**Background**
Fabricators of frames, seats and vehicle parts weld pieces up to about two metres long, and can't find enough welders. They need a floor-standing six-axis arc welding robot arm, with its wire feeder and torch. The controller and the welding source stand beside it and exist already.

**Goals**
- Reach 1,904 mm from the first axis to the wrist's centre.
- Carry 3 kg at the flange, centred up to 100 mm ahead of it and 50 mm off its axis.
- Axis speeds, first to sixth: 197, 175, 185, 410, 410 and 610°/s.
- Travel of ±180° at the first axis, ±150° at the fourth and ±200° at the sixth.
- Repeat a position within ±0.1 mm.
- Weld with 1.2 mm wire at 350 A and 60% duty. The wire's path from feeder to torch is at most 1.3 m.
- Enter narrow work: the outer half of the forearm, with the wrist, is at most 190 mm wide. The torch's supply must not catch on parts or clamps.

**Constraints**
- At most 320 kg with feeder and torch.
- Floor plate: four M16 anchors on a 335 mm square, and two 12 mm locating pins, 335 mm apart and 133 mm behind the first axis.
- Tool flange: 47 H7 register 6 mm deep, eight M4 threads and a 4 mm pin on a 56 mm circle.
- 200 V servo supply. Power, signals, gas and welding current enter behind the foot.
- Welding fumes and spatter, two shifts a day.
- The arm knows its position after a power cut.
- If control fails at full speed with the payload, each of the first three axes is caught mechanically. ISO 10218-1 applies.
- 900 a year, at a works cost of €14,000 or less without the controller.

**Design reasoning**

## What 1.9 m and 3 kg ask of each joint

The reach is split into 150 mm from swivel to shoulder, 760 mm of lower arm, and a forearm 970 mm long whose axis lies 220 mm above the elbow.

The shoulder is worst off with everything stretched out level. With estimated masses for lower arm, elbow with feeder, upper arm, cable guard, wrist and payload, it holds (55×0.38 + 36×0.86 + 17×1.34 + 0.4×1.50 + 4×1.88 + 3×2.05) × 9.81 = 870 N m. The same sum gives 217 N m at the elbow. The bend axis carries (3×0.31 + 4×0.12) × 9.81 = 14 N m.

| Axis | Motor, total ratio | Motor speed needed / limit, rpm | Static load, N m | Rated at joint, N m |
|---|---|---|---|---|
| Swivel | 2 kW, 121 | 3,973 / 4,000 | inertia only | 977 |
| Shoulder | 2 kW, 121 | 3,529 / 4,000 | 870 | 977 |
| Elbow | 750 W, 153 | 4,718 / 6,000 | 217 | 311 |
| Roll | 400 W, 80 | 5,467 / 6,000 | 14 | 31 |
| Bend | 100 W, 80 | 5,467 / 6,000 | 14 | 18 |
| Twist | 100 W, 50 | 5,311 / 6,000, with the bend axis moving | 1.5 | 10 |

Rated torque is motor torque × ratio × efficiency, for example 9.5 × 121 × 0.85 = 977 N m. The roll reducer's own drag comes off first.

Swivel, shoulder and elbow get cycloidal reducers with built-in main bearings, rated 1,225 and 412 N m. The cost aim decides that swivel and shoulder use the same type of motor and reducer, and bend and twist the same type of motor. One type bought 1,800 times a year is cheaper than two bought 900 times each.

The brakes hold the arm at standstill: 19.6 × 121 = 2,370 N m at the shoulder, against 870.

## Where the torch cable goes

| Choice | Taken | Rejected | Why |
|---|---|---|---|
| Torch cable | through the forearm | slung over it | a loop outside can catch on clamps as the arm rolls |
| Wrist motors | crosswise in the fork | behind the elbow, with nested shafts | the shafts would narrow the cable's passage; in the fork both motors add only 0.7 × 9.81 × (0.58 + 0.67) = 8.6 N m at the elbow |
| Feeder | behind the elbow | on the swivel head | from there the path would exceed 1.3 m; from the elbow it is 1.14 m |
| Swivel stop | trailing lever | fixed block | a 24 mm dog and a 25 mm block at 218 mm radius take 13° out of the turn |

The roll axis has a hollow strain wave unit, with a guide tube of 42 mm bore through it. An insulating tube of 25 mm lies inside, which leaves 8.5 mm all round for the wrist motors' leads. The flange is hollow to 42 mm too. The twist axis lies 30 mm off the bend axis, and the cable passes between the wrist's two cheeks. It ends on a rotary connector, so only the roll axis twists it.

With the wrist bent down, the cable arches about 40 mm above the fork, where a clamp could catch it. A smooth cast guard covers the arch: the cable's top lies about 70 mm above the roll axis, the guard's inside 79 mm. The guard makes the forearm 55 mm taller there, but its 82 mm above the roll axis are less than the 96 mm that the fork reaches below it. It ends 64 mm behind the bend axis, at least 20 mm clear of the wrist's travel. With the wrist bent right up, the cable's way is only about 1.07 m of its 1.14 m, and the spare 70 mm must find room under the guard and between the prongs.

The fork sets the width. Each wrist motor is 100 mm long, the belts run outside both, 70.5 mm from the middle, and the covers end at 84 mm. That makes 168 mm.

## Iron up to the elbow, aluminium beyond

The shoulder has 107 N m in hand, which is 8 kg at the upper arm's centre. Iron weighs 2.7 times as much as aluminium, so elbow casing, extension tube and fork are A356. Base, head and lower arm are iron, which is cheap and stiff, and loads the shoulder less there.

The lower arm's middle section is about 116 × 109 mm, with a cored room and a channel for cables. Its section modulus is about 145 cm³. Even the shoulder's full peak torque of 2,740 N m gives only 19 MPa, and the stop ring's 32 kN × 0.147 m = 4,700 N m gives 32 MPa, so stiffness governs.

## A full turn that still ends at a hard stop

A steel dog under the head pushes a lever on the base 19.5° to either side, against a ring of soft stainless steel. The full ±180° stays free, and contact comes 1° later.

With the arm stretched out, about 122 kg m² at 3.44 rad/s brings ½ × 122 × 3.44² = 720 J. The ring's bore closes over 24 mm at an estimated 32 kN on average: 770 J. The shoulder uses the same ring for an estimated 440 J. The elbow flattens one of two drilled eyes on its own steel stop. These sums take the drives as already cut, and leave the rotors' own energy to the brakes. A motor that still pushes adds about 2,740 × 0.03 / 0.218 = 380 J at the swivel, where the dog moves further than the ring closes, and 2,740 × 0.024 / 0.147 = 450 J at the shoulder: more than either ring has in hand. The arm's weight brings the shoulder's ring up to 870 × 0.024 / 0.147 = 142 J more. Without its brake the swivel's rotor, an estimated 0.0012 kg m² at 3,973 rpm or 416 rad/s, adds ½ × 0.0012 × 416² = 104 J, so that ring falls short even with the drive cut. The elbow's eyes are still to be reckoned. Before release, rings and elbow eyes, with the parts behind them, must be made strong enough to stop the arm with its weight, rotor and pushing motor without the brakes. That is 720 + 380 + 104 = 1,204 J at the swivel and, with 82 J from its rotor, 440 + 450 + 142 + 82 = 1,114 J at the shoulder, where a ring takes 770. Still to be worked out are the rings' size, their room under the head, and what lever, pivot, dog and lugs bear at the higher force.

## Twist with little play

The twist train is a belt (50/15), a bevel pair (35/14) and spur gears (96/16), 50 in all. Ordinary spur backlash would show at the torch tip. The output gear is therefore split, and six springs press its halves apart with 3.2 N m. An off-centre payload brings 3 × 9.81 × 0.05 = 1.5 N m, so gravity can't open the mesh. Shims set the bevel pair.

## Pieces at 900 a year

| Pieces | Material | Process | What it asks of the shape |
|---|---|---|---|
| Base, head, lower arm, motor adapter | cast iron | sand cast, machined | draft, 3 mm of machining stock |
| Elbow casing, tube, fork, side covers, cable guard, wrist body, output housing | aluminium A356 | sand cast, machined | cores with openings, bores reachable in line |
| Pulleys, bend housing | aluminium 7075-T6 | turned; pulley grooves milled | one flange turned on, the other screwed on, at the wrist |
| Roll shaft, hubs, flange shaft | steel C45 | turned | seats on one axis |
| Pinion, output and split gear | 42CrMo4 | turned, hobbed, hardened, ground | free run-out for the hob |
| Sheet covers, cable and motor plates | steel DC01 | laser cut, one bent | flat; threads cut in the plate |
| Stop lever, blocks, elbow stop | S355 | sawn or laser cut | plain outlines |
| Crush rings | stainless steel 304 | sawn from annealed tube | two screw holes |
| Torch tube, holder, feeder plate | phenolic laminate | sawn, turned, routed | insulation from the live torch circuit |

Patterns for sand cost far less than pressure dies, and sand cores give the closed rooms that these castings need. That serves the cost aim.

## Lines past turning joints

Power and signal bundles lie in U-loops round the swivel reducer inside the base, opposite the welding cable. The loops roll at half the head's speed on PET liners. Two conduits then pass shoulder and elbow, under a cover along the lower arm. From the head to the feeder the welding cable runs outside: seven 10 mm² cores. Five more of the same kind lead on to the torch.

A battery in the base keeps the six absolute encoders alive. A spare socket takes the new pack before the old one is pulled.

## Building it and reaching it again

1. Fit liners, rings and lever to the base. Set the head on with both main reducers, and screw the swivel's carrier from below.
2. Fit the two main motors, the lower arm and the elbow casing. Lay the harnesses, and tie their loops through the drum's hatch.
3. Fit roll motor, belt, roll shaft, extension tube and fork.
4. Build the wrist on the bench and slide it between the prongs. Fit hubs, shim the bevel pair, then fit bend reducer, motors and belts.
5. Fit covers, feeder and torch, then the guard over the torch cable.

The swivel motor lifts out upward past the flattened shoulder housing. Wrist belts are tensioned in their motor plates' slots, under the side covers. Four screws free the cable guard, which also lies over the hatch to the wrist motors' plugs.

## Against the brief

| Target | Verdict |
|---|---|
| Reach | met: 150 + 760 + √(970² + 220²) = 1,905 mm |
| 3 kg payload | met at rest on estimated masses; the shoulder has 12% in hand; reducer bearings to be tested |
| Speeds | within the motors' speed limits, the swivel's at 99%; not shown under load: lifting the stretched arm at 175°/s takes 870 × 3.05 / 0.85 = 3.1 kW from a 2 kW motor, so the motors' torque at these speeds and over a work cycle must be worked out, and a stronger motor fitted where it falls short; the reducers' heating to be tested |
| Travel | met at the joints, with ±180°, ±150° and ±200°; the torch cable's life at ±150° of roll to be tested |
| ±0.1 mm | to be tested |
| 350 A at 60% | about 270 A continuous, 54 A in each torch core; heating to be tested |
| Wire path | met, 1.14 m of at most 1.3 m |
| Width | met, 168 mm of at most 190 mm |
| Supply that can't catch | to be tested: the torch cable runs inside the forearm, and where it arches to about 70 mm above the roll axis, a guard with its inside at 79 mm covers it; whether the cable stays under the guard, and doesn't chafe, with the wrist bent right up needs a trial; the welding cable's open loops outside shoulder and elbow can catch too, and need a guard or a proven clearance |
| Mass | 288 kg expected; to be weighed |
| Floor plate, flange, 200 V, rear entry | met but for one tolerance: 18 mm holes for M16 anchors on a 335 mm square, 12 mm pin holes 335 mm apart and 133 mm behind the axis; eight M4 and a 4 mm pin on a 56 mm circle; 200 V motors; sockets behind the foot. The 47 mm register is 6 mm deep, but its H7 must still go into the flange shaft's tolerances |
| Position after a power cut | met, by battery: 5.2 Ah / (6 × 20 µA) = 43,000 h |
| Caught at the end of travel | not met yet at the swivel, nor at the shoulder if its motor still pushes; open at the elbow; to be tested: rings and eyes by crushing, then each axis by a run onto its stop at full speed with the payload |
| ISO 10218-1, spatter, two shifts | not shown: the standard asks for a risk assessment, two shifts for a life sum of reducers, bearings and belts; spatter to be tested |
| €14,000 | not costed; shared drives, sand castings and laser-cut plates serve it |

A weak spot I don't accept: the swivel ring has only 7% of energy in hand, even with the drive cut, and none if the brake doesn't take up the rotor. The model still has the rings, elbow eyes and parts behind them unstrengthened.

Weak spots still open:
- Roll, bend and twist have no hard stops; the controller alone keeps their range. The risk assessment must show whether that is enough, or the roll axis needs a stop to save its cables.
- The conduits at shoulder and elbow flex more tightly than is usual for their size, and need inspection. Their bend radius must be compared with the maker's limit, and the loops widened if it is too small.
- The torch cable is a wearing part; the buyer has yet to be asked how often it may be changed.

design.py (build123d, millimetres) builds the pieces and their assembly, and ends with product, the parts list, where each made piece names the folder of its shop programs. Its other words: bodies: what moves as one, the first standing still; joins: how the copies of a body hold; joints: a tree, each at 0 in the pose drawn; stops: copies that meet at the end of a range; couples: gears, screws, belts and cables; followers: pushed along until they touch; order: each copy with the way it comes from, and how far; show: about six seconds of the product at work; stands: false if it is held, hung or bolted down; mounted: what a wall, door or bench holds; pushed: stays until it is moved on; yearly: how many are made in a year; spec: the ratings, loads, sizes and flows of such a product; drives: what moves each axis; tools: tool points with their payload; harnesses: wires and cables with their ends, holds and runs, cut to length; tolerances: datums, sizes and fits that matter, by piece. Part 1 of 5:

FILE: design.py
"""Six-axis arc welding robot of 1,904 mm reach, with wire feeder and torch."""

import math
from collections import namedtuple
from functools import cache

from build123d import *


# ---------------------------------------------------------------- axes and pose
SHOULDER_X, SHOULDER_Z = 150, 505
LOWER_ARM, ELBOW_RISE, UPPER_ARM = 760, 220, 970
TWIST_Z, FLANGE_X = 30, 200
LEAN, RAISE, ROLL, BEND = -40, 35, -6, 96  # lower arm from upright, upper arm from level, its roll, wrist from straight
S_RANGE, L_RANGE, U_RANGE = (-180, 180), (-110, 155), (-85, 150)

PX, NX, PY, NY, PZ, NZ = (1, 0, 0), (-1, 0, 0), (0, 1, 0), (0, -1, 0), (0, 0, 1), (0, 0, -1)


def on(point, way, turn=0):
    """A place at the point with its z along the way; its x is the link's x, or y where the way runs along x."""
    return Plane(point, x_dir=PY if way[0] else PX, z_dir=way).location * Rot(0, 0, turn)


def polar(r, angle, about=(0, 0)):
    return about[0] + r * math.cos(math.radians(angle)), about[1] + r * math.sin(math.radians(angle))


def spoke(angle, x=0, z=0):
    """A link's frame on the cross axis through (x, z), with its x turned to the angle from upright."""
    return Pos(x, 0, z) * Rot(0, angle - 90, 0)


def circle_of(pcd, count, start=0):
    return [polar(pcd / 2, start + 360 * k / count) for k in range(count)]


def groups_of(r, angles):
    """Three like groups of screws, between the three cranks of a cycloidal reducer."""
    return [polar(r, group + angle) for group in (0, 120, 240) for angle in angles]


def grid_of(us, vs):
    return [(u, v) for u in us for v in vs]


def box_of(u0, u1, v0, v1, r):
    return [(u0, v0, r), (u1, v0, r), (u1, v1, r), (u0, v1, r)]


LOWER = Pos(SHOULDER_X, 0, SHOULDER_Z) * Rot(0, LEAN, 0)
ELBOW = LOWER * Pos(0, 0, LOWER_ARM) * Rot(0, -LEAN - RAISE, 0)
UPPER = ELBOW * Pos(0, 0, ELBOW_RISE) * Rot(ROLL, 0, 0)
WRIST = UPPER * Pos(UPPER_ARM, 0, 0) * Rot(0, BEND, 0)

DRAFT, STOCK, LEAD_IN, BREAK = 1.5, 3, 0.5, 0.3  # of castings; machining stock; chamfer at the mouth of a seat, and on a cut edge that a hand meets
PLAY, WIDE_PLAY = 0.04, 0.1  # off a spigot's diameter, small and large
TIGHT, SLIP = 0.008, 0.008  # of a bearing on its journal, or in its seat: a deep groove bearing has one ring tight, and one that slips
SNUG, CLOSE = 0.008, 0.02  # off a pilot that centres gearing: the bend axis's strain wave set; cycloidal reducers, motors and hubs
SHRUNK = 0.04  # of a large bearing in aluminium, which is warmed to take it: the seat still grips at 70 C
PITCH = {3: 0.5, 4: 0.7, 5: 0.8, 6: 1, 8: 1.25, 10: 1.5, 12: 1.75, 16: 2}
CLEAR = {3: 3.4, 4: 4.5, 5: 5.5, 6: 6.6, 8: 9, 10: 11, 12: 13.5}

# ---------------------------------------------------------------- drives
# Cycloidal reducers, measured from the output face toward the motor.
Cycloid = namedtuple("Cycloid", "output spigot od pcd screw flange seat back gears room floor motor bore bolts")
BIG = Cycloid(output=160, spigot=184, od=222, pcd=203, screw=10, flange=24, seat=48, back=62, gears=73, room=150, floor=130, motor=150, bore=30,
              bolts=((12, 66, (-28.5, -9.5, 9.5, 28.5)), (10, 43, (-13.5, 13.5))))
SMALL = Cycloid(output=116, spigot=132, od=160, pcd=147, screw=6, flange=18, seat=36, back=50, gears=59, room=100, floor=112, motor=130, bore=22,
                bolts=((10, 45, (-25, 0, 25)),))
CASE_SCREWS, CARRIER_PILOT, CARRIER_GRIP = 16, 4, 14
# Servo motors, measured from the flange's face; stator, brake and encoder end at these heights.
Servo = namedtuple("Servo", "side pcd screw holes pilot rise flange stator brake encoder rotor core shaft out key end_screw")
MAIN_MOTOR = Servo(130, 145, 8, 4, 110, 5, 12, 125, 165, 208, 68, 72, 22, 50, 6, 6)
ELBOW_MOTOR = Servo(80, 90, 6, 4, 70, 3, 8, 92, 125, 150, 44, 56, 16, 35, 5, 5)
ROLL_MOTOR = Servo(60, 70, 5, 4, 50, 3, 6, 71, 94, 121, 30, 50, 14, 21.5, 5, 5)
WRIST_MOTOR = Servo(40, 46, 4, 2, 30, 2.5, 6, 56, 80, 100, 20, 36, 8, 18.5, 2, 3)
COLLAR = 5.5  # of a motor's shaft, from the flange
# Belts and pulleys have the round tooth S4.5M: land and back from the pitch line; width, flank radius and tip radius of a groove.
BELT_PITCH, BELT_LAND, BELT_BACK, GROOVE, GROOVE_FLANK, GROOVE_TIP = 4.5, 0.38, 0.72, 2.93, 2.98, 0.4
GROOVE_ROOT = 1  # the cutter's radius, so that the root lies a little deeper than the standard's
Belt = namedtuple("Belt", "teeth driver driven width")
ROLL_BELT, BEND_BELT, TWIST_BELT = Belt(104, 35, 56, 8), Belt(158, 24, 24, 6), Belt(207, 15, 50, 6)
MODULE, BEVEL_TEETH, SPUR_TEETH, BACKLASH = 0.8, (14, 35), (16, 96), 0.05
BEVEL_BACKLASH = 0.02  # off each gear of the lapped pair, which is set by shims: 0.05 at the contact tip
MAIN_RATIO, ELBOW_RATIO, ROLL_RATIO, BEND_RATIO = 121, 153, 50, 80


def pitch_radius(teeth):
    return teeth * BELT_PITCH / math.tau


def belt_span(belt):
    """The centre distance at which the belt is taut."""
    r1, r2, span = pitch_radius(belt.driver), pitch_radius(belt.driven), belt.teeth * BELT_PITCH / 2
    for _ in range(20):
        lean = math.asin((r2 - r1) / span)
        span = (belt.teeth * BELT_PITCH - math.pi * (r1 + r2) - 2 * lean * (r2 - r1)) / (2 * math.cos(lean))
    return span


# ---------------------------------------------------------------- end stops and zero marks but for the stop on the elbow casing
# Each main axis meets its stop OVERRUN degrees past its range; the stop blocks of shoulder and elbow are faced with urethane.
OVERRUN, STOP_BAR, PAD_LENGTH, PAD_WIDTH, PAD_T = 1, 25, 32, 12, 5
STOP_FACE = STOP_BAR / 2 + PAD_T  # from the middle of a stop block
# Stretched out, at full speed and with the payload, the swivel brings 720 J and the shoulder 440 J.
CRUSH_D, CRUSH_BORE, CRUSH_WIDTH = 40, 24, 12
CRUSH_SCREWS = [polar((CRUSH_D + CRUSH_BORE) / 4, angle) for angle in (45, 135)]  # where the wall isn't bent; a ring's y looks at its lug
# At an axis's zero a reamed hole in one link lies in line with one in the next; a gauge with two pins finds it again after service.
ZERO_PIN, ZERO_DEPTH = 4, 6


# ---------------------------------------------------------------- base
FOOT, FOOT_T, ANCHORS, ANCHOR_HOLE = 375, 25, 335, 18
ANCHOR_BOLTS, ANCHOR_SEAT = grid_of((-ANCHORS / 2, ANCHORS / 2), (-ANCHORS / 2, ANCHORS / 2)), FOOT_T - 2
DRUM_R, DRUM_TOP, DRUM_ROOM, DRUM_FLOOR = 198, 169, 182, 22
BOX_X, BOX_Y, BOX_TOP = -318, 100, 155
PEDESTAL_Z, PEDESTAL_R = 124, 92
S_DRIVE = on((0, 0, PEDESTAL_Z), PZ)
PANEL, PANEL_T = on((BOX_X, 0, (FOOT_T + BOX_TOP) / 2), NX), 4
PANEL_SCREWS = grid_of((-92, 92), (-33, 0, 33))
MAIN_SOCKETS, MAIN_SOCKET_SCREWS = [(2, 0), (62, 0)], grid_of((-16, 16), (-41.5, 41.5))  # heavy-duty housings of size 10B: holes 32 x 83, hoods 57 over their levers
FEEDER_SOCKET, WELD_SOCKET, GAS_INLET, GREASE_OUTLET, PANEL_EARTHS = (-45, -24), (-66, 22), (-36, 26), (-75, -26), [(-45, 46), (-27, 46)]
HATCH, HATCH_SCREWS = on((-255, BOX_Y - 2, 88), PY), grid_of((-48, 48), (-44, 44))
BOARD, BOARD_AT, BOARD_SCREWS, STANDOFF = (76, 42), (0, -20), grid_of((-33, 33), (-16, 16)), 6
BATTERY_AT, BATTERY_SCREWS = (0, 24), grid_of((-33, 33), [0])
LOOP_R = 153  # the harnesses roll round the reducer on either side of this circle
# Corrugated conduit keeps the two thin loops in shape, and all three glide on two liners. The wall liner's end isn't glued: it lies over the drum's hatch, and bends aside for a hand
LINER_T, WALL_LINER_ANGLES, WALL_LINER_SPAN, FLOOR_LINER_ANGLE, FLOOR_LINER_RADII = 1, (-130, 120), (36, 166), 129, (110, 168)
FLOOR_HOLES, RELIEF = circle_of(300, 6, 30), 5  # the floor stands clear of the ground inside its rim
GREASE_ELBOW, GREASE_LINE_Z = on((0, 0, PEDESTAL_Z - CARRIER_GRIP), NZ), 92  # the swivel reducer's spent grease is led to the connector plate
TIE_ANGLE, BIGHT_ANGLE = 140, 31  # both legs of a loop run from their ties to its bight, which travels 90 degrees each way
DRUM_POSTS = [polar(LOOP_R, side * TIE_ANGLE) for side in (1, -1)]
DRUM_HATCH, DRUM_WINDOW, DRUM_SCREWS = on((0, DRUM_R + 3, 88), PY), box_of(-56, 56, -42, 42, 12), grid_of((-61, 61), (-47, 47))  # to dress and tie the loops
# The swivel goes all round, so its stop trails: a steel dog under the column pushes a lever on the connector box to one crush ring or the other
DOG_R, DOG_D, LEVER_SPAN, LEVER_PIVOT = 218, 24, (-13, 103), Pos(-302, 0, BOX_TOP + 2)
PIVOT_D, PIVOT_GRIP = 10, 6
DOG_END = Vector(polar(DOG_R, S_RANGE[1] - OVERRUN)) - Vector(LEVER_PIVOT.position.X, 0)
LEVER_SWING = math.degrees(math.atan2(DOG_END.Y, DOG_END.X) + math.asin((DOG_D + STOP_BAR) / 2 / DOG_END.length))
S_RINGS = {side: LEVER_PIVOT * Rot(0, 0, side * LEVER_SWING) * Pos(68, side * (STOP_BAR + CRUSH_D) / 2, 0) * Rot(0, 0, 90 - 82 * side) for side in (-1, 1)}  # just outside the dog's circle
BASE_EARTH, EARTH_TERMINAL = on((-128, 0, DRUM_FLOOR + 4), PZ), on((-50, DRUM_R + 3, 17), PY)  # bare faces: for the connector plate's strap, and for the works' earth of 5.5 mm2 or more
BASE_ZERO, HEAD_ZERO = on((207.5, -20, 138), PX), on((240, -20, 188), PX)

# ---------------------------------------------------------------- swivel head
HEAD_Z = PEDESTAL_Z + BIG.seat
SKIRT = [(0, HEAD_Z - STOCK), (199, HEAD_Z - STOCK), (199, 190, 7), (187, 192, 3), (185, 210, 8), (160, 215, 14), (141, 262, 120), (124, 336, 4), (0, 340.5)]
HUMP_X, HUMP_Y, HUMP_TOP = -306, 76, 236
RING_R, WELL = 128, 68  # the shoulder housing is flattened at WELL, so that the swivel motor lifts out
L_FACE = -138
L_DRIVE = on((SHOULDER_X, L_FACE, SHOULDER_Z), PY)
# Rows of flowing bodies: station, from and to in the side view, from and to in y, corner radius.
COLUMN = [(200, 30, 180, -96, 96, 66), (245, 40, 190, -88, 78, 52), (310, 55, 204, -83, 48, 34), (400, 62, 244, -81, 22, 16), (475, 62, 268, -80, 12, 9)]
PORT = Plane((*polar(128, -95), 280), x_dir=(*polar(1, 5), 0), z_dir=(*polar(1, -85), 0))
CONDUIT_WINDOW, CONDUIT_D, CONDUIT_X = box_of(-31, 31, -18, 18, 16), 27, 15
ADAPTER_T, ADAPTER_NECK, DECK_Z = 22, 170, 196
# The dog's shank sits on the floor of a bore in the column's foot, whose wall takes the blow; its screw only keeps it in
DOG, DOG_SHANK, DOG_DEPTH, DOG_LENGTH, DOG_SCREW_SEAT = on((DOG_R, 0, HEAD_Z + 2.5), NZ), 30, 27, 16, 9.5
L_BLOCK_R, L_BLOCK_ANGLE = 147, -18  # the lower arm's stop block, from the shoulder axis; RIBS: where it meets the head
RIBS = {side: spoke(L_BLOCK_ANGLE + limit - side * OVERRUN, SHOULDER_X, SHOULDER_Z) * on((L_BLOCK_R, 0, 0), NY) for side, limit in zip((1, -1), L_RANGE)}
RIB_TOP, RIB_LEDGE, L_ZERO = 89, 76, 70
ARM_RELIEF = [(-130, 285), (-12, 349), (-130, 349)]  # off the skirt's shoulder: room for the lower arm while it flattens the rear ring
L_RINGS = [rib * Pos(0, side * (STOP_FACE + CRUSH_D / 2), RIB_LEDGE) * Rot(0, 0, 90 - 90 * side) for side, rib in RIBS.items()]
# Four pads, tapped for the hoist rings by which head and robot are lifted.
LIFT_PADS = [on((x, side * y, 236), (0, side, 0)) for side in (-1, 1) for x, y in ((-44, 152), (72, 142))]
LID_T = 5  # of every plate that takes a cable saddle's screws
LID, LID_SCREWS, LID_CLAMP = on((-246, 0, HUMP_TOP), PZ), grid_of((-38, 38), (-61, 61)), Pos(6, -22, LID_T) * Rot(0, 0, -12)
STAY, STAY_SCREWS = on((0, HUMP_Y - 2, 0), PY), [(-140, -262), (-170, -240)]
HEAD_PLUGS, ADAPTER_PLUG = [(0, -100), (0, 100)], on((-85, 0, 116), NX)

# ---------------------------------------------------------------- lower arm
ARM_PARTING, ARM_INSIDE, ARM_COVER_Y = -131.5, -96, -197
SHOULDER_DISC_R, SHOULDER_DISC_Y, ELBOW_DISC_R, ELBOW_DISC_Y = 122, -165, 89, -150
BEAM = [(15, -116, 116, -158, -101, 10), (70, -104, 104, -178, -99, 10), (150, -72, 72, -200, -94, 9), (250, -60, 60, -200, -88, 9), (400, -58, 58, -200, -88, 9),
        (545, -58, 58, -200, -92, 9), (635, -66, 68, -172, -97, 9), (700, -76, 78, -150, -99, 9), (755, -82, 82, -140, -100, 7)]
CHANNEL_X, CHANNEL_Y, COVER_SPAN = 40, -163, (155, 542)
L_GROUPS, U_GROUPS = -42, 115  # how the bolt groups are turned
U_FACE = -125
ARM_COVER, ARM_COVER_T = on((0, ARM_COVER_Y, 0), NY), 2
CLAMP_PLATES, CLAMP_X, SADDLE_SCREWS = (217, 500), -68, grid_of((-19, 19), [0])
PLATE_SCREW, PLATE_CLAMP = (49, -26), (CLAMP_X, 22)  # on the lower plate; the upper one is turned over
CHANNEL_POSTS = [(0, 185), (0, 420)]  # the upper one stands back from the cover's end, so that the elbow's loops can give in the channel
ARM_EARTH = on((0, CHANNEL_Y + 1, 230), NY)
CORE_HOLES, CORE_PLUG = (260, 480), 45
BLOCK_Y, U_BLOCK_R, U_BLOCK_SPREAD, BLOCK_GRIP = -103, 121, 22, 12.5  # the steel stop blocks are let into the arm
BLOCKS = [spoke(L_BLOCK_ANGLE) * on((L_BLOCK_R, BLOCK_Y, 0), PY), *(spoke(180 + side * U_BLOCK_SPREAD, 0, LOWER_ARM) * on((U_BLOCK_R, BLOCK_Y, 0), PY) for side in (-1, 1))]
L_CARRIER, U_CARRIER = on((0, L_FACE, 0), PY, L_GROUPS), on((0, U_FACE, LOWER_ARM), PY, U_GROUPS)
L_PORT, U_PORT = -60, -48  # from their axes; a groove in the carrier's seat leads from each to the reducer's bore
ARM_PLUGS = [L_CARRIER * on((L_PORT, 0, SHOULDER_DISC_Y - L_FACE), NZ), U_CARRIER * on((U_PORT, 0, ELBOW_DISC_Y - U_FACE), NZ)]

# ---------------------------------------------------------------- elbow casing
U_DRIVE = on((0, U_FACE, 0), PY)
CASING_REAR, CASING_FRONT, CASING_Y, CASING_TOP, CASING_RING_R, BARREL_R = 0, 205, 76, 304, 99, 99
JUNCTION_X, JUNCTION_Y = 72, -165
BULKHEAD, ROLL_SEAT, ROLL_REGISTER = 105, 145, 10
R_DRIVE = on((ROLL_SEAT, 0, ELBOW_RISE), PX)
ROLL_MOTOR_Z = ELBOW_RISE - belt_span(ROLL_BELT)
R_MOTOR = on((BULKHEAD, 0, ROLL_MOTOR_Z), PX, -90)
ROLL_PLATE_T, ROLL_PLATE_SCREWS = 5, grid_of((-21, 21), (-47, 47))
# The roll reducer, measured from its seat.
ROLL_OD, ROLL_FLANGE, ROLL_BODY, ROLL_DEPTH, ROLL_OUTPUT, ROLL_INPUT, ROLL_BORE = 175, 14, 140, 40, 30, -48, 46
ROLL_CASE_SCREWS, ROLL_OUTPUT_SCREWS, ROLL_INPUT_SCREWS = circle_of(158, 12, 15), circle_of(88, 12, 15), circle_of(55, 6)
ROLL_HOUSING_SCREWS, ROLL_SHAFT_D, PASSAGE, GUIDE_SPAN, GUIDE_WALL = circle_of(188, 6), 105, 42, (72, 235), 1.5
REAR, REAR_COVER_T = on((CASING_REAR, 0, 0), PX), 5
REAR_SCREWS = [*grid_of((-70, 70), (140, 205, 270)), (70, 75), (-30, 298), (30, 298)]
BRACKET_SCREWS, BRACKET_T = grid_of((-45, 12), (166, 274)), 4
JUNCTION, JUNCTION_SCREWS = on((JUNCTION_X, 0, 0), PX), grid_of((-150, -96), (189, 280))
JUNCTION_CLAMP = Pos(-126, 230, 0) * Rot(180, 0, 0) * Rot(0, 0, 40)
INLET = Plane((95, -126, 151), x_dir=PY, z_dir=(-1, 0, -1))
SHELF_X, SHELF_Z, JUNCTION_SPAN = 14, 160, (-157, -89)  # the junction cover is bent back into a shelf
U_STOP = spoke(sum(U_RANGE) / 2) * on((0, 2 - CASING_Y, 0), NY)
U_STOP_HALF, U_STOP_T = 180 - (U_RANGE[1] - U_RANGE[0]) / 2 - OVERRUN - U_BLOCK_SPREAD, 15
U_STOP_SCREWS = [polar(U_BLOCK_R, angle) for angle in (-12, 0, 12)]
# The elbow stop ends in two thin-walled eyes. A run-on flattens one of them, and the stop is then renewed
U_STOP_R, U_EYE_BORE = PAD_LENGTH / 2, 24
U_EYE_ANGLE = U_STOP_HALF - math.degrees(math.asin((STOP_FACE + U_STOP_R) / U_BLOCK_R))
U_EYES = [polar(U_BLOCK_R, side * U_EYE_ANGLE) for side in (-1, 1)]
# The torch cable has an insulating tube of its own from the rear cover to the fork. The wrist motors' leads lie outside it and wind round it as the arm rolls,
# between a grommet in the fork and one in the plate that carries their plugs
TORCH_TUBE_D, TORCH_TUBE_BORE, TORCH_TUBE_SPAN, TORCH_BUSH_D = 25, 22, (-12, 468), 30
PLUG_POSTS, PLUG_POST, PLUG_PLATE_T, PLUG_TIES = grid_of((-54, 54), [156]), 65, 3, [(-12, 102), (12, 102), (32, 150)]
PLUG_PLATE_X, LEAD_WINDOW, LEAD_DROPS, LEAD_HOLES = BULKHEAD - PLUG_POST - PLUG_PLATE_T, box_of(-12, 12, -5.5, 5.5, 4), (22, 24), ((5.4, -5), (7, 4.5))  # holes: diameter, y
GROMMET = on((48, CASING_Y - 2, 140), PY)
# The roll axis's grease goes in at the reducer's seat, through its gearing and bearing, and out at the top of the barrel
ROLL_INLET, GREASE_WAY = on((133, BARREL_R - 8, ELBOW_RISE), PY), 5
ROLL_GROOVE, HOUSING_GROOVE, ROLL_SEAL = (ROLL_BODY - 4.8, -34, -30), (ROLL_OD - 0.1, 199, 201.7), (230, 238)  # diameter, from and to; the seal's back lies on a shoulder
ROLL_PLUG, ELBOW_PLUG = on((164, 0, ELBOW_RISE + BARREL_R + 6), PZ), on((0, U_FACE + SMALL.motor, -72), PY)

# ---------------------------------------------------------------- upper arm
ALONG = on((0, 0, 0), PX)  # round pieces on the roll axis are measured from the elbow
TUBE_X, FORK_X, TUBE_SIDE, TUBE_CORNER, TUBE_WALL, TUBE_MOUTH = 245, 510, 116, 38, 6, 100
TUBE_SEAT, TUBE_FLOOR, TUBE_THROAT, SHAFT_SCREW_SEAT = TUBE_X + 4, TUBE_X + 14, 54, 236
TUBE_SCREWS, TUBE_DOWEL, FORK_DOWEL = circle_of(72, 6), [polar(36, 90)], [(-55, -26)]
TROUGH_SPAN, TROUGH_Y, TROUGH_Z = (252, 486), 41, -74  # under the tube, for the wrist motors' harnesses
ARM_FLANGE = [(-61, -61, 11), (0, -62.2), (61, -61, 11), (61, 61, 28), (0, 62.2), (-61, 61, 28)]
FLANGE_UPPER, FLANGE_LOWER = grid_of((-46, 46), [46]), grid_of((-53, 53), [-53])  # each screw has a washer and 14 of thread, and takes 10 N m
MOTOR_DROP, KINK_X, PRONG_REAR_R, PRONG_NOSE_R, PRONG_RIM = -44, 682, 50, 54, 10
PRONG_Y, COVER_Y, COVER_WALL, MOTOR_SEAT = 68, 84, 3, 52
COVER_BOSS, BOSS_BLEND = 13, 5  # inside a cover, a boss backs each screw's pocket
GAP_NEAR, GAP_FAR, BOSS_FAR = -52, 44, 28
TWIST_MOTOR_X, BEND_MOTOR_X = (UPPER_ARM - math.sqrt(belt_span(belt) ** 2 - MOTOR_DROP ** 2) for belt in (TWIST_BELT, BEND_BELT))
T_MOTOR, B_MOTOR = on((TWIST_MOTOR_X, -MOTOR_SEAT, MOTOR_DROP), PY), on((BEND_MOTOR_X, MOTOR_SEAT, MOTOR_DROP), NY, 180)
WRIST_PLATE_T, WRIST_PLATE_SCREWS, BELT_PLANE = 4, grid_of((-30, 30), (-11, 11)), 70.5
NEAR_SEAT, NEAR_RETAINER, FAR_SEAT, BEND_HOUSING_SCREWS = 62, circle_of(79.5, 4, 45), 50, circle_of(87, 6, 30)
BEND_SHIM = 1  # chosen at assembly, it preloads the two angular contact bearings of the bend axis, face to face
NEAR, FAR = on((0, 0, 0), NY), on((0, 0, 0), PY)  # round pieces on the bend axis are measured from the middle plane
NOSE = Pos(UPPER_ARM, 0, 0)

# ---------------------------------------------------------------- wrist
WRIST_R, WRIST_BACK, WRIST_SEAM, WRIST_FRONT, LOBE_R = 47, 110, 135, 191, 14
CHEEK_NEAR, CHEEK_INSIDE, CHEEK_FAR = 50, 13, 26
B_ZERO, T_ZERO = 49, 112.5  # radius of the pin that goes through the near prong into the cheek; angle of the flange's dowel
PINION_Y = -math.sqrt((MODULE * sum(SPUR_TEETH) / 2) ** 2 - TWIST_Z ** 2)
T_AXIS, PINION_AXIS = on((0, 0, TWIST_Z), PX), on((0, PINION_Y, 0), PX)
TWIST_HUB_SCREWS, BEND_HUB_SCREWS, CUP_SCREWS, SPLINE_SCREWS = circle_of(48.5, 6, 30), circle_of(53.5, 8, 20), circle_of(23, 6), circle_of(54, 8)
HUB_DOWEL, HUB_JACKS, HUB_PILOT = circle_of(48.5, 1, 60), circle_of(48.5, 2, 120), CHEEK_NEAR - 6  # of the twist hub
BEND_PULLEY_SCREWS, GEAR_SCREWS, TOOL_SCREWS, TOOL_PIN = circle_of(9.4, 3), circle_of(53, 6, 30), circle_of(56, 8), [polar(28, T_ZERO)]
HOUSING_SCREWS, HOUSING_DOWELS = circle_of(86, 6, 12), [polar(43, 102), polar(43, -18)]
GEAR_PORT, BEND_PORTS = on((128, WRIST_R - 1, TWIST_Z), PY), [polar(25, angle) for angle in (-67.5, 67.5)]  # for grease; each plug seats on its head
BEVEL_PORT = on((-29, PINION_Y, 0), NX)  # for grease too, and the way to the layshaft's rear bearing and screw
NEAR_CHEEK = [(0, -28, 28, -49, -15, 7), (45, -20, 24, -48, -16, 9), (85, -14, 29, -47, -20, 10), (118, -11, 40, -45, -21, 10)]
FAR_CHEEK = [(0, -30, 30, 17.5, 25.5, 2.5), (56, -20, 36, 17.5, 25.5, 2.5), (86, -6, 44, 24, 35, 3), (118, 8, 52, 29, 39, 3)]

# ---------------------------------------------------------------- torch and feeder
SENSOR_D, SENSOR_END, MOUNT_END, BODY_START, BODY_END = 90, 254, 299, 225, 338
NECK_D, NECK_WALL, NECK_START, NECK_STRAIGHT, NECK_R, NECK_ANGLE, NECK_END = 16, 4, 332, 54, 110, 35, 48
MOUNT_SCREWS, LINER_SEAT = circle_of(50, 4, 45), 235
# The mount has a pilot and a dowel in the crash sensor. A key clocks the torch body in it, and a ring nut draws the body's shoulder onto it
MOUNT_START, MOUNT_PILOT, MOUNT_DOWEL = SENSOR_END - 4, 42, [polar(36, 45)]
BODY_D, BODY_KEY, BODY_THREAD, BODY_NUT = 32, (6, 18.8), 30, 6  # key: width, and the keyway's floor from the axis
# The torch cable ends on a rotary connector, so that the twist axis doesn't wring it; a soft ring holds the connector's tail, and lets it swing in a crash
CONNECTOR_D, CONNECTOR_START = 20, 102
# A union nut draws the neck's shank into a cone, which carries the current; a key clocks it, and an O-ring on its pilot holds the gas
SHANK_SPAN, CONE_SPAN, CONE, NUT_THREAD, NUT_START = (304, 344), (316, 334), (12, 22), 26, 328
NECK_GROOVE, NECK_KEY, SLEEVE_WALL = (9.6, 308, 310), (4, 9.5), 0.8  # diameter, from and to; width, and floor from the axis
NECK_HEADING = (math.cos(math.radians(NECK_ANGLE)), 0, -math.sin(math.radians(NECK_ANGLE)))
NECK_BEND_END = Vector(NECK_START + NECK_STRAIGHT - NECK_R * NECK_HEADING[2], 0, TWIST_Z - NECK_R * (1 - NECK_HEADING[0]))
TIP = on(NECK_BEND_END + Vector(NECK_HEADING) * NECK_END, NECK_HEADING)  # measured from the neck's end
NECK_THREAD = 12, 16  # size and depth
FEEDER_Y, FEEDER_WHEEL, FEEDER_MOTOR_X = 43, (-183, 195), -137
INSULATION, BUSH_HOLE, BUSH_FLANGE, WASHER_T = 3, 8.5, 2, 1.6  # the feeder is live: a plate and four bushes part it and its screws from the bracket
FEEDER_SIDE = on((0, FEEDER_Y, 0), NY)
FEEDER_SCREWS, VALVE_SCREWS = [(-215, 165), (-150, 165), (-215, 262), (-110, 262)], [(-58, 272), (-34, 272)]
WELD_CABLE_D = 20


# ================================================================ sketches and bodies that many pieces use
def outline(corners):
    """A face from corners (u, v) or (u, v, radius)."""
    points, ends, edges = [Vector(c[0], c[1]) for c in corners], [], []
    for k, p in enumerate(points):
        r = corners[k][2] if len(corners[k]) > 2 else 0
        a, b = (points[k - 1] - p).normalized(), (points[(k + 1) % len(points)] - p).normalized()
        half = math.acos(max(-1, min(1, a.dot(b)))) / 2
        ends.append((p + a * (r / math.tan(half)), p + (a + b).normalized() * (r / math.sin(half) - r), p + b * (r / math.tan(half))) if r else (p, None, p))
    for (first, middle, last), following in zip(ends, ends[1:] + ends[:1]):
        if middle is not None:
            edges.append(Edge.make_three_point_arc(first, middle, last))
        if (following[0] - last).length > 1e-6:
            edges.append(Edge.make_line(last, following[0]))
    face = Face(Wire(edges))
    return face if face.normal_at().Z > 0 else -face


def wrap(about, r, *normals, blend=None):
    """Corners of the tangents that go round a circle, given by the angles of their normals."""
    return [(*polar(r / math.cos(math.radians(b - a) / 2), (a + b) / 2, about), blend or r) for a, b in zip(normals, normals[1:])]


def side_view(y):
    """The plane at y in which u is x and v is z; it looks toward the near side."""
    return Plane.XZ.offset(-y)


def prism(plane, corners, start, end, edge=0):
    with BuildPart() as body:
        extrude(plane.offset(start) * outline(corners), end - start, dir=plane.z_dir)
        if edge:
            levels = body.edges().group_by(Axis(plane.origin, plane.z_dir))
            fillet(levels[0] + levels[-1], edge)
    return body.part


def drafted(plane, corners, *heights, edge=0, draft=DRAFT):
    """A body that narrows from the plane to each of the heights, its far edges rounded."""
    with BuildPart() as body:
        for height in heights:
            face = plane * outline(corners)
            extrude(face if height > 0 else -face, abs(height), taper=draft)
            if edge:
                fillet(body.edges().group_by(Axis(plane.origin, plane.z_dir * height))[-1], edge)
    return body.part


def revolved(corners, place=Location()):
    with BuildPart() as body:
        revolve(Plane.XZ * outline(corners), Axis.Z)
    return body.part.moved(place)


def rod(d, start, end, place=Location()):
    return Solid.make_cylinder(d / 2, end - start, Plane.XY.offset(start)).moved(place)


def even(rows, count):
    """Rows at even steps, on curves that pass through the given ones and never overshoot them."""
    steps = [b[0] - a[0] for a, b in zip(rows, rows[1:])]
    rates = [[(v - u) / h for u, v in zip(a, b)] for a, b, h in zip(rows, rows[1:], steps)]
    slopes = [rates[0], *([2 * p * q / (p + q) if p * q > 0 else 0 for p, q in zip(a, b)] for a, b in zip(rates, rates[1:])), rates[-1]]
    for i in range(count):
        s, k = i * sum(steps) / (count - 1), 0
        while k < len(steps) - 1 and s > steps[k]:
            s, k = s - steps[k], k + 1
        t, h = s / steps[k], steps[k]
        yield [(1 + 2 * t) * (1 - t) ** 2 * a + t * (1 - t) ** 2 * h * p + t * t * (3 - 2 * t) * b + t * t * (t - 1) * h * q
               for a, b, p, q in zip(rows[k], rows[k + 1], slopes[k], slopes[k + 1])]


def flowing(rows, along="z", parting=None, count=12):
    """A smooth loft through rounded sections. With a parting, its flanks lean in from that y by the draft."""
    sections = []
    for station, u0, u1, y0, y1, r in even(rows, count):
        plane = Plane.XY.offset(station)
        if along == "x":
            plane, u0, u1 = Plane((station, 0, 0), x_dir=NZ, z_dir=PX), -u1, -u0
        corners = box_of(u0, u1, y0, y1, r)
        if parting is not None:
            a, b = (abs(y - parting) * math.tan(math.radians(DRAFT)) for y in (y0, y1))
            corners = [(u0 + a, y0, r), (u1 - a, y0, r), (u1, parting), (u1 - b, y1, r), (u0 + b, y1, r), (u0, parting)]
        sections.append((plane * outline(corners)).outer_wire())
    return Solid.make_loft(sections)


def contour(outside, inside=None):
    """Half the section of a turned piece. Each side reads height, diameter, height, ...; a pair of diameters is a cone. Corners that stand out get a lead-in."""
    def side(steps):
        return [(d / 2, z) for k in range(1, len(steps), 2) for d, z in zip(steps[k] if isinstance(steps[k], tuple) else (steps[k],) * 2, steps[k - 1:k + 2:2])]

    corners = [Vector(p) for p in dict.fromkeys(side(outside) + side(inside or (outside[0], 0, outside[-1]))[::-1])]
    points = []
    for before, p, after in zip(corners[-1:] + corners, corners, corners[1:] + corners[:1]):
        a, b = before - p, after - p
        size = min(LEAD_IN, round(min(a.length, b.length) * 0.3, 1))
        broken = p.X > 0 and abs(a.dot(b)) < 1e-6 and b.cross(a).Z > 0 and size >= 0.2
        points += [p + a.normalized() * size, p + b.normalized() * size] if broken else [p]
    return [(p.X, p.Y) for p in points]


def turned(outside, inside=None, place=Location()):
    return revolved(contour(outside, inside), place)


# ---------------------------------------------------------------- machined features; each mouth's z looks out of the metal
Cut = namedtuple("Cut", "kind mouths size depth through cored fit lift pitch", defaults=(False, 0, False, 0, 0))


def mouths(place, z=0, side=1, spots=((0, 0),)):
    return [place * Pos(u, v, z) * Rot(0 if side > 0 else 180, 0, 0) for u, v in spots]


def drilled(at, d, depth, through=True):
    return Cut("drill", at, d, depth, through)


def reamed(at, d, depth, through=False):
    return Cut("ream", at, d, depth, through)


def tapped(at, d, depth, through=False, pitch=0):
    return Cut("tap", at, d, depth, through, pitch=pitch or PITCH[d])


def bored(at, d, depth, cored=0, fit=False, lift=0):
    """A round pocket. cored: the hole that is there before; lift: how far metal may stand above the mouth."""
    return Cut("bore", at, d, depth, cored=cored, fit=fit, lift=lift)


def faced(at, size, cored=0, lift=2 * STOCK):
    """A flat inside a diameter or an outline."""
    return Cut("face" if isinstance(size, list) else "bore", at, size, 0, cored=cored, lift=lift)


def slotted(at, length, width, depth):
    """A slot along the mouth's x, whose flanks fit a pin."""
    return Cut("face", [mouth * Pos(0, 0, -depth) for mouth in at], box_of(-length / 2, length / 2, -width / 2, width / 2, width / 2), 0, fit=True, lift=depth)


def spigot(at, d, height, around):
    return Cut("spigot", at, around, height, cored=d, fit=True)


def cutter(cut):
    """What one feature takes away."""
    r, depth = cut.size if cut.kind == "face" else cut.size / 2, cut.depth
    if cut.kind == "face":
        return prism(Plane.XY, cut.size, 0, cut.lift)
    if cut.kind == "spigot":
        return revolved([(cut.cored / 2 - LEAD_IN, 0), (cut.cored / 2, -LEAD_IN), (cut.cored / 2, -depth), (r, -depth), (r, 0)])
    mouth = [(r + LEAD_IN, 0), (r, -LEAD_IN)] if cut.fit else [(r, cut.lift)]
    floor = [(0, -depth)]
    if cut.kind == "tap" and not cut.through:
        floor = [(r - cut.pitch / 2, -depth), (r - cut.pitch / 2, -depth - 2 * cut.pitch), (0, -depth - 2 * cut.pitch)]
    return revolved([(0, mouth[0][1]), *mouth, (r, -depth), *floor])


def machine(cuts):
    """Takes the features from the part that is being built."""
    if cuts:
        add([tool.moved(mouth) for cut in cuts for tool in [cutter(cut).solid()] for mouth in cut.mouths], mode=Mode.SUBTRACT)


def sheet(corners, thickness, holes=(), windows=()):
    """A flat blank. holes: (diameter, spots); windows: outlines."""
    with BuildPart() as blank:
        with BuildSketch():
            add(outline(corners))
            for d, spots in holes:
                with Locations(*spots):
                    Circle(d / 2, mode=Mode.SUBTRACT)
            for window in windows:
                add(outline(window), mode=Mode.SUBTRACT)
        extrude(amount=thickness)
    return blank.part


def shifted(spots, *centres):
    return [(s[0] + u, s[1] + v, *s[2:]) for u, v in centres for s in spots]


def flank(teeth, r, shift=0.0, backlash=BACKLASH):
    """Half the angle of an involute tooth at the radius r."""
    pressure = math.radians(20)
    at_r = math.acos(min(1, MODULE * teeth / 2 * math.cos(pressure) / r))
    half = (math.pi / 2 + 2 * shift * math.tan(pressure) - backlash / MODULE) / teeth
    return math.degrees(half + math.tan(pressure) - pressure - math.tan(at_r) + at_r)


def tooth_gaps(teeth, shift, start, end):
    root, tip = MODULE * (teeth / 2 + shift - 1.25), MODULE * (teeth / 2 + shift + 1.2)
    right = [polar(r, flank(teeth, r, shift)) for r in (root, (root + tip) / 2, tip)]
    left = [polar(r, 360 / teeth - flank(teeth, r, shift)) for r in (root, (root + tip) / 2, tip)]
    with BuildPart() as gap:
        with BuildSketch(Plane.XY.offset(start)):
            with BuildLine():
                ThreePointArc(right)
                Line(right[2], left[2])
                ThreePointArc(left)
                Line(left[0], right[0])
            make_face()
        extrude(amount=end - start)
    return [gap.part.rotate(Axis.Z, 360 * k / teeth) for k in range(teeth)]


# ================================================================ the castings' outer bodies, with their machining stock
@cache
def base_skin():
    foot = box_of(-FOOT / 2, FOOT / 2, -FOOT / 2, FOOT / 2, 16)
    with BuildPart() as skin:
        add(drafted(Plane.XY.offset(FOOT_T), foot, -FOOT_T - STOCK))
        add(revolved([(0, -STOCK), (DRUM_R + 1, -STOCK), (DRUM_R + 2, FOOT_T), (DRUM_R, FOOT_T + 6, 8), (DRUM_R - 3, 160, 6), (DRUM_R - 8, 163, 2), (DRUM_R - 8.5, DRUM_TOP + STOCK), (0, DRUM_TOP + STOCK)]))
        add(revolved([(0, FOOT_T), (DRUM_R + 9, FOOT_T), (DRUM_R + 0.4, FOOT_T + 0.5, 8), (DRUM_R - 0.4, FOOT_T + 12), (0, FOOT_T + 12)]) & drafted(Plane.XY.offset(FOOT_T), foot, 14))  # the drum's blend into the foot
        add(drafted(Plane.XY.offset(FOOT_T), box_of(BOX_X - 6, -120, -BOX_Y - 3, BOX_Y + 3, 10), BOX_TOP - FOOT_T, edge=6))
        add(prism(Plane.XY, box_of(BOX_X - 6, -120, -BOX_Y - 3, BOX_Y + 3, 10), FOOT_T - 2, FOOT_T))
        add(drafted(Plane.XY.offset(FOOT_T), box_of(170, 210, -34, 34, 12), BOX_TOP - FOOT_T, 2 - FOOT_T, edge=5))  # lug for the zero mark
        add(drafted(Plane.XY.offset(FOOT_T), box_of(-74, 74, 165, DRUM_R + 9, 8), 124, 2 - FOOT_T, edge=3))  # frame of the drum's hatch
        add(revolved([(0, -4), (14, -4), (13, 2), (0, 2)], LEVER_PIVOT))
        for side, seat in S_RINGS.items():
            add(revolved([(0, -4), (CRUSH_D / 2 + 1, -4), (CRUSH_D / 2, 2), (0, 2)], seat))
            lug = [(x, side * y, 3) for x, y in ((-279, 56), (-232, 78.5), (-232, 97), (-305, 97), (-305, 74))]  # it backs the ring
            add(drafted(Plane.XY.offset(BOX_TOP - 6), lug[::side], CRUSH_WIDTH + 8, edge=1.5))
    return skin.part


@cache
def head_skin():
    with BuildPart() as skin:
        add(revolved(SKIRT, Rot(0, 0, 180)))
        add(drafted(side_view(-135), ARM_RELIEF, -52), mode=Mode.SUBTRACT)
        add(flowing(COLUMN, parting=0))
        face, back, parting = BIG.seat - STOCK, BIG.motor + STOCK, -L_FACE
        add(revolved([(0, face), (RING_R - 2.5, face, 5), (RING_R, parting), (RING_R - 0.5, back, 10), (0, back)], L_DRIVE * Rot(0, 0, 180)))
        add(drafted(side_view(0), [(HUMP_X - 2, HEAD_Z + 1, 10), (-90, HEAD_Z + 1, 10), (-90, 306, 16), (-132, 306, 30), (-190, HUMP_TOP + 5, 20), (HUMP_X, HUMP_TOP + 5, 16)], HUMP_Y, -HUMP_Y, edge=6))
        add(revolved([(0, HEAD_Z + 1), (100, HEAD_Z + 1, 4), (100, 210, 9), (78, 219, 20), (0, 223)], Pos(DOG_R + DOG_D - 100, 0, 0) * Rot(0, 0, 180)))  # the column's foot, which holds the dog
        add(drafted(side_view(2 - WELL), [(-84, 312, 5), (110, 312, 5), (110, 520, 5), (-32, 490, 45), (-60, 358, 60)], 10, edge=4))  # web beside the swivel motor
        for side, rib in RIBS.items():
            for start, end, outer, top in ((13, 46, (25, 25), RIB_LEDGE - 2), (40, 66, (23, 15), RIB_LEDGE + STOCK), (STOP_FACE + CRUSH_D - 5, 46 + CRUSH_D, (24, 10), RIB_TOP)):  # rib, seat and lug of a ring
                add(drafted(Plane(rib), [(u, side * v, 6) for u, v in ((-38, start), (outer[0], start), (outer[1], end), (-38, end))], top, edge=3))
        add(drafted(side_view(-108), box_of(-54, 32, 250, 310, 28), 34, edge=4, draft=3))  # collar of the conduit port
        for pad, half in zip(LIFT_PADS, (19, 32) * 2):
            add(drafted(Plane(pad).offset(-42), box_of(-19, 19, -half, half, 17), 44, edge=4))
        top = SHOULDER_Z + RING_R
        add(drafted(side_view(0), box_of(112, 138, top - 20, top + 9, 7), 34, -9, edge=3))  # lug for the zero mark
    return skin.part


@cache
def lower_arm_skin():
    low, high = COVER_SPAN
    with BuildPart() as channel:  # the conduits' way, which opens out over both hubs
        flank = [(135, -10, 0), (88, 66, 150), (CHANNEL_X, low + 12, 120), (CHANNEL_X, high + 20, 200), (62, 700, 200), (95, 770, 0)]
        loft([side_view(y) * outline([(side * (x + lean), z, r) for side in (1, -1) for x, z, r in flank[::side]]) for y, lean in ((-138, -1), (-208, 2))], ruled=True)
        add(prism(Plane.YZ, [(CHANNEL_Y, -30), (CHANNEL_Y, high + 10, 150), (-141, 660, 150), (-141, 790), (-220, 790), (-220, -30)], -160, 160), mode=Mode.INTERSECT)
    with BuildPart() as skin:
        add(flowing(BEAM, parting=ARM_PARTING, count=24))
        add(channel.part, mode=Mode.SUBTRACT)
        for z, r, face, drive, seat in ((0, SHOULDER_DISC_R, SHOULDER_DISC_Y, BIG, L_FACE), (LOWER_ARM, ELBOW_DISC_R, -143, SMALL, U_FACE)):
            hub, skirt, floor = on((0, 0, z), PY, 90 if z == 0 else -90), drive.od / 2 + 2.5, seat + CARRIER_PILOT + STOCK
            add(revolved([(0, face), (r - 1, face, 11), (r, ARM_PARTING), (r - 1, ARM_INSIDE, 2), (0, ARM_INSIDE)], hub))
            add(revolved([(0, floor), (skirt, floor, 2), (skirt + 1.5, ARM_INSIDE + 15), (0, ARM_INSIDE + 15)], hub), mode=Mode.SUBTRACT)
        add(drafted(side_view(-138), [(-63, LOWER_ARM - 58, 24), (63, LOWER_ARM - 58, 24), (63, LOWER_ARM + 63, 60), (-63, LOWER_ARM + 63, 60)], -ELBOW_DISC_Y - 138, edge=3, draft=8))
        for z in (212, 318, 530):  # pads for the user's equipment
            add(drafted(side_view(ARM_PARTING), box_of(45, 71 if z < 250 else 66, z - 15, z + 15, 7), 7, -31, edge=4))
    return skin.part

@cache
def casing_skin():
    with BuildPart() as junction:
        loft([side_view(y) * outline([(JUNCTION_X - STOCK - lean, 177 - lean / 2, 12), (122 - lean / 2, 124 - lean, 12), (front, 124 - lean, 16), (front, CASING_TOP - 6 + lean, 14), (JUNCTION_X - STOCK - lean, CASING_TOP - 6 + lean, 12)])
              for y, front, lean in ((-50, 192, 3), (JUNCTION_Y, 143, 0))], ruled=True)
        fillet(junction.edges().group_by(Axis.Y)[0], 8)
    with BuildPart() as skin:
        rear = CASING_REAR - STOCK - 2
        add(drafted(side_view(0), [(rear, 50, 12), (140, 50, 14), (184, 100, 30), (184, CASING_TOP + 2, 14), (rear, CASING_TOP + 2, 12)], CASING_Y, -CASING_Y, edge=8))
        add(drafted(side_view(0), [(24, -20, 12), (74, -62, 12), (188, 84, 16), (120, 150, 12), (24, 150, 12)], CASING_Y - 4, edge=7))
        face, back, parting = SMALL.seat - STOCK, SMALL.motor + STOCK, -U_FACE
        add(revolved([(0, face), (CASING_RING_R - 2.5, face, 5), (CASING_RING_R, parting), (CASING_RING_R - 0.3, back, 4), (0, back)], U_DRIVE * Rot(0, 0, -60)))
        add(revolved([(0, 96), (72, 96), (BARREL_R, 132, 20), (BARREL_R, CASING_FRONT + STOCK), (0, CASING_FRONT + STOCK + 2.5)], on((0, 0, ELBOW_RISE), PX, -90)))
        add(drafted(side_view(0), box_of(110, 236, 47, 136, 16), 46, -46, edge=11))  # over the roll motor
        add(drafted(side_view(0), [(76, -24, 10), (136, -47, 10), (208, 28, 10), (172, 76, 10), (120, 70, 10)], 14, -60, edge=5))  # box rib under it
        add(drafted(side_view(0), box_of(148, 180, CASING_TOP, ELBOW_RISE + BARREL_R + 8, 5), 18, -18, edge=4))  # boss of the grease port
        add(junction.part)
    return skin.part


def end_draft(start, end):
    """Trims the ends of a casting that lies along x, and is parted at y = 0."""
    lean = 100 * math.tan(math.radians(1.1))
    return prism(Plane.XY, [(start, 0), (start + lean, -100), (end - lean, -100), (end, 0), (end - lean, 100), (start + lean, 100)], -150, 150)


@cache
def tube_skin():
    h = TUBE_SIDE / 2 + 0.5
    with BuildPart() as skin:
        add(flowing([(TUBE_X - 4, -h - 4, h + 4, -h - 4, h + 4, 56), (TUBE_X + 55, -h, h, -h, h, TUBE_CORNER), (FORK_X - 6, -h, h, -h, h, TUBE_CORNER)], "x", 0, 14))
        add(prism(Plane.YZ, ARM_FLANGE, FORK_X - 20, FORK_X + 6) & end_draft(FORK_X - 16.6, FORK_X + 10))
        add(drafted(side_view(0), box_of(FORK_X - 27, FORK_X - 4, 30, 54, 7), 54, -54, edge=5))  # bosses behind the upper screws
        add(drafted(side_view(0), box_of(*TROUGH_SPAN, TROUGH_Z, -30, 8), TROUGH_Y, -TROUGH_Y, edge=5))
        add(end_draft(TUBE_X - STOCK - 0.5, FORK_X + STOCK + 0.5), mode=Mode.INTERSECT)
    return skin.part


def prong(inset):
    """The outline of a prong, or of what runs inside it: level under the motors, then rising to the wrist."""
    rear, nose, kink = PRONG_REAR_R - inset, PRONG_NOSE_R - inset, (KINK_X, MOTOR_DROP)
    rise = math.degrees(math.atan2(-MOTOR_DROP, UPPER_ARM - KINK_X))
    flare = math.degrees(math.asin((nose - rear) / math.dist(kink, (UPPER_ARM, 0))))
    under, over = rise - 90 - flare, rise + 90 + flare
    return [*wrap((TWIST_MOTOR_X, MOTOR_DROP), rear, 90, 180, 270), *wrap(kink, rear, -90, under, blend=200 - inset),
            *wrap((UPPER_ARM, 0), nose, under, rise, over), *wrap(kink, rear, over, 90, blend=200 + inset)]


@cache
def fork_skin():
    with BuildPart() as skin:
        add(drafted(side_view(0), prong(-1.8), PRONG_Y + STOCK, -PRONG_Y - STOCK))
        add(flowing([(FORK_X + 6, -57, 57, -57, 57, 24), (560, -62, 52, -60, 60, 18), (640, -62, 39, -61, 61, 10), (740, -55, 29, -61, 61, 6), (850, -40, 25, -61, 61, 6)], "x", 0))
        add(prism(Plane.YZ, ARM_FLANGE, FORK_X - 10, FORK_X + 20) & end_draft(FORK_X - 14, FORK_X + 16.6))
        add(end_draft(FORK_X - STOCK - 4, UPPER_ARM + 100), mode=Mode.INTERSECT)
    return skin.part


@cache
def cover_skin(side):
    """side: -1 for the near cover, 1 for the far one."""
    parting = side_view(side * (PRONG_Y - 1.5))
    with BuildPart() as hollow:
        with BuildSketch(parting) as rim:
            add(outline(prong(PRONG_RIM - 1)))
            with Locations(*((mouth.position.X, mouth.position.Z) for mouth in cover_screws(side))):
                Circle(COVER_BOSS / 2, mode=Mode.SUBTRACT)
            fillet(rim.vertices(Select.LAST), BOSS_BLEND)
        extrude(amount=-side * (COVER_Y - PRONG_Y + 1.5 - COVER_WALL))
        draft(hollow.faces().filter_by(Plane.XZ, reverse=True), parting, -side * 4)
        fillet(hollow.edges().group_by(Axis(parting.origin, (0, side, 0)))[-1], 2)
    with BuildPart() as skin:
        add(drafted(parting, prong(0.5), -side * (COVER_Y - PRONG_Y + 1.5), edge=4, draft=10))
        add(hollow.part, mode=Mode.SUBTRACT)
    return skin.part


def wrist_outline():
    """Across the twist axis: the round housing, drawn out over the pinion."""
    axis, lobe = (0, TWIST_Z), (PINION_Y, 0)
    toward = math.degrees(math.atan2(-TWIST_Z, PINION_Y))
    spread = math.degrees(math.acos((WRIST_R - LOBE_R) / math.dist(axis, lobe)))
    return [*wrap(lobe, LOBE_R, toward - spread, toward + spread), *wrap(axis, WRIST_R, toward + spread, 0, 90, toward + 360 - spread)]


@cache
def wrist_skin():
    with BuildPart() as skin:
        add(prism(Plane.YZ, wrist_outline(), WRIST_BACK, WRIST_SEAM + 4))
        fillet(skin.edges().group_by(Axis.X)[0], 12)
        add(end_draft(0, WRIST_SEAM + STOCK), mode=Mode.INTERSECT)
        add(flowing(NEAR_CHEEK, "x", count=8))
        add(flowing(FAR_CHEEK, "x", count=10))
        add(revolved([(0, CHEEK_INSIDE), (32, CHEEK_INSIDE, 3), (31, CHEEK_NEAR + 2), (0, CHEEK_NEAR + 2)], NEAR * Rot(0, 0, 180)))
        add(revolved([(0, 17), (33.3, 17, 2), (33, CHEEK_FAR + 2), (0, CHEEK_FAR + 2)], FAR * Rot(0, 0, 180)))
    return skin.part


@cache
def output_housing_skin():
    with BuildPart() as skin:
        add(prism(Plane.YZ, wrist_outline(), WRIST_SEAM - 4, WRIST_FRONT + 4))
        add(end_draft(WRIST_SEAM - STOCK, WRIST_FRONT + STOCK), mode=Mode.INTERSECT)
    return skin.part


# ================================================================ castings: skin, less the cored rooms, less the machined features
def carrier_seat(place, size, rim, cored=0):
    """Face, pilot and screw holes for the carrier of a cycloidal reducer."""
    return [faced(mouths(place, CARRIER_PILOT), rim, cored), bored(mouths(place, CARRIER_PILOT), size.output, CARRIER_PILOT, fit=True),
            *(drilled(mouths(place, 0, 1, groups_of(r, angles)), CLEAR[m], CARRIER_GRIP + 4) for m, r, angles in size.bolts)]


def case_seat(place, size, depth):
    return [bored(mouths(place, size.seat, -1), size.spigot, size.back - size.seat + 1, size.room, fit=True),
            tapped(mouths(place, size.seat, -1, case_screws(size)), size.screw, depth)]


def motor_seat(place, size, motor, seal, face, lift=2 * STOCK):
    return [faced(mouths(place, size.motor), face, seal - 8, lift), bored(mouths(place, size.motor), motor.pilot, motor.rise + 0.5, seal - 8, fit=True),
            bored(mouths(place, size.motor - motor.rise - 0.5), seal, size.motor - size.floor - motor.rise + 1, seal - 8, fit=True),
            tapped(mouths(place, size.motor, 1, motor_screws(motor)), motor.screw, 1.25 * motor.screw + 5)]


def case_screws(size):
    return circle_of(size.pcd, CASE_SCREWS, 180 / CASE_SCREWS)


def motor_screws(motor):
    return circle_of(motor.pcd, motor.holes, 45)


def zero_holes(*at):
    return reamed(at, ZERO_PIN, ZERO_DEPTH)


def casting(skin, rooms, cuts):
    with BuildPart() as piece:
        add(skin)
        for room in rooms:
            add(room, mode=Mode.SUBTRACT)
        machine(cuts)
    return piece.part


GROUND = Location()
# Base, head and lower arm have holes by which they are screwed to the machine's plate
BASE_FIXTURE = drilled(mouths(GROUND, RELIEF, -1, FLOOR_HOLES), 6.6, DRUM_FLOOR - RELIEF)
BASE_CUTS = [
    BASE_FIXTURE,
    faced(mouths(GROUND, 0, -1), box_of(-215, 215, -215, 215, 35)),
    faced(mouths(S_DRIVE, -CARRIER_GRIP, -1), 154),
    drilled(mouths(GROUND, 0, -1, ANCHOR_BOLTS), ANCHOR_HOLE, FOOT_T), faced(mouths(GROUND, ANCHOR_SEAT, 1, ANCHOR_BOLTS), 44),
    reamed(mouths(GROUND, 0, -1, grid_of([-133], (-ANCHORS / 2, ANCHORS / 2))), 12, FOOT_T, through=True),
    tapped(mouths(GROUND, RELIEF, -1, DRUM_POSTS), 6, DRUM_FLOOR - RELIEF, through=True),
    faced(mouths(GROUND, DRUM_TOP), 2 * DRUM_R + 30, 2 * DRUM_ROOM - 10),
    *carrier_seat(S_DRIVE, BIG, 2 * PEDESTAL_R + 20),
    tapped(mouths(S_DRIVE), 10, CARRIER_GRIP, through=True, pitch=1),
    *(faced(mouths(GROUND, 86 - side, side), [(x, side * y, r) for x, y, r in flank], lift=90)
      for side in (1, -1) for flank in (box_of(BOX_X - 21, BOX_X, -BOX_Y - 28, BOX_Y + 28, 10), box_of(BOX_X - 30, -190, BOX_Y - 2, BOX_Y + 19, 10),
                                        box_of(-96, 96, DRUM_R + 3, DRUM_R + 24, 10))),
    tapped(mouths(DRUM_HATCH, 0, 1, DRUM_SCREWS), 5, 10), zero_holes(BASE_ZERO),
    faced([LEVER_PIVOT], 32), tapped([LEVER_PIVOT], 8, 14, through=True),
    faced(list(S_RINGS.values()), box_of(-34, 34, -CRUSH_D / 2 - 4, CRUSH_D / 2, 6), lift=15), *(tapped(mouths(seat, 0, 1, CRUSH_SCREWS), 3, 9) for seat in S_RINGS.values()),
    faced([BASE_EARTH], 26), tapped([BASE_EARTH], 4, 9), tapped([EARTH_TERMINAL], 8, 14),
    tapped(mouths(PANEL, 0, 1, PANEL_SCREWS), 5, 10),
    tapped(mouths(HATCH, 0, 1, HATCH_SCREWS), 5, 10)]


@cache
def base_rooms():
    with BuildPart() as drum:
        add(revolved([(PEDESTAL_R + 3, DRUM_FLOOR, 14), (DRUM_ROOM, DRUM_FLOOR, 13), (DRUM_ROOM, 180), (0, 180), (0, PEDESTAL_Z + CARRIER_PILOT + STOCK), (PEDESTAL_R, PEDESTAL_Z + CARRIER_PILOT + STOCK)]))
        add(prism(Plane.YZ, box_of(-86, 86, FOOT_T + 12, BOX_TOP - 12, 8), BOX_X - 14, -130))
        add(prism(Plane(DRUM_HATCH), DRUM_WINDOW, -40, 12))
        add(revolved([(0, -5), (10, -5), (8, STOCK), (0, STOCK)], BASE_EARTH), mode=Mode.SUBTRACT)
        add([prism(Plane(HATCH), box_of(-42, 42, -44, 42, 6), -30, 12), rod(20, 70, 105, on((0, 0, GREASE_LINE_Z), NX))])
    under = PEDESTAL_Z - CARRIER_GRIP - STOCK
    return drum.part, revolved([(0, -10), (166, -10), (164, RELIEF, 3), (83, RELIEF, 4), (80.5, under, 3), (0, under)])


def make_base():
    return casting(base_skin(), base_rooms(), BASE_CUTS)


ADAPTER_CUTS = [
    faced(mouths(GROUND, BIG.seat, -1), BIG.od + 30, BIG.room), case_seat(GROUND, BIG, 0)[0],
    drilled(mouths(GROUND, BIG.seat, -1, case_screws(BIG)), CLEAR[BIG.screw], ADAPTER_T + STOCK + 1),
    *motor_seat(GROUND, BIG, MAIN_MOTOR, 60, 190),
    spigot(mouths(GROUND, BIG.motor), ADAPTER_NECK, BIG.motor - BIG.seat - ADAPTER_T - 5, BIG.od),
    spigot(mouths(GROUND, BIG.seat + ADAPTER_T + 5), BIG.spigot - WIDE_PLAY, 5, BIG.od + 20),
    tapped([ADAPTER_PLUG], 10, 13, through=True, pitch=1)]


@cache
def motor_adapter_skin():
    foot, shoulder = BIG.seat - STOCK, BIG.seat + ADAPTER_T
    return revolved([(0, foot), (BIG.od / 2 + 0.5, foot), (BIG.od / 2 - 0.5, shoulder + STOCK), (97, shoulder + STOCK), (95, shoulder + 8), (88.8, shoulder + 8, 3), (87, BIG.motor + STOCK), (0, BIG.motor + STOCK)])


@cache
def motor_adapter_rooms():
    return [revolved([(0, BIG.seat - 10), (BIG.room / 2, BIG.seat - 10), (BIG.room / 2, 85), (BIG.room / 2 - 3, BIG.floor, 6), (26, BIG.floor), (26, BIG.motor + 10), (0, BIG.motor + 10)])]


def make_motor_adapter():
    return casting(motor_adapter_skin(), motor_adapter_rooms(), ADAPTER_CUTS)


HEAD_FIXTURE = drilled(mouths(GROUND, HEAD_Z + 1, -1, grid_of((-268, -226), (-38, 38))), 6.6, 14)
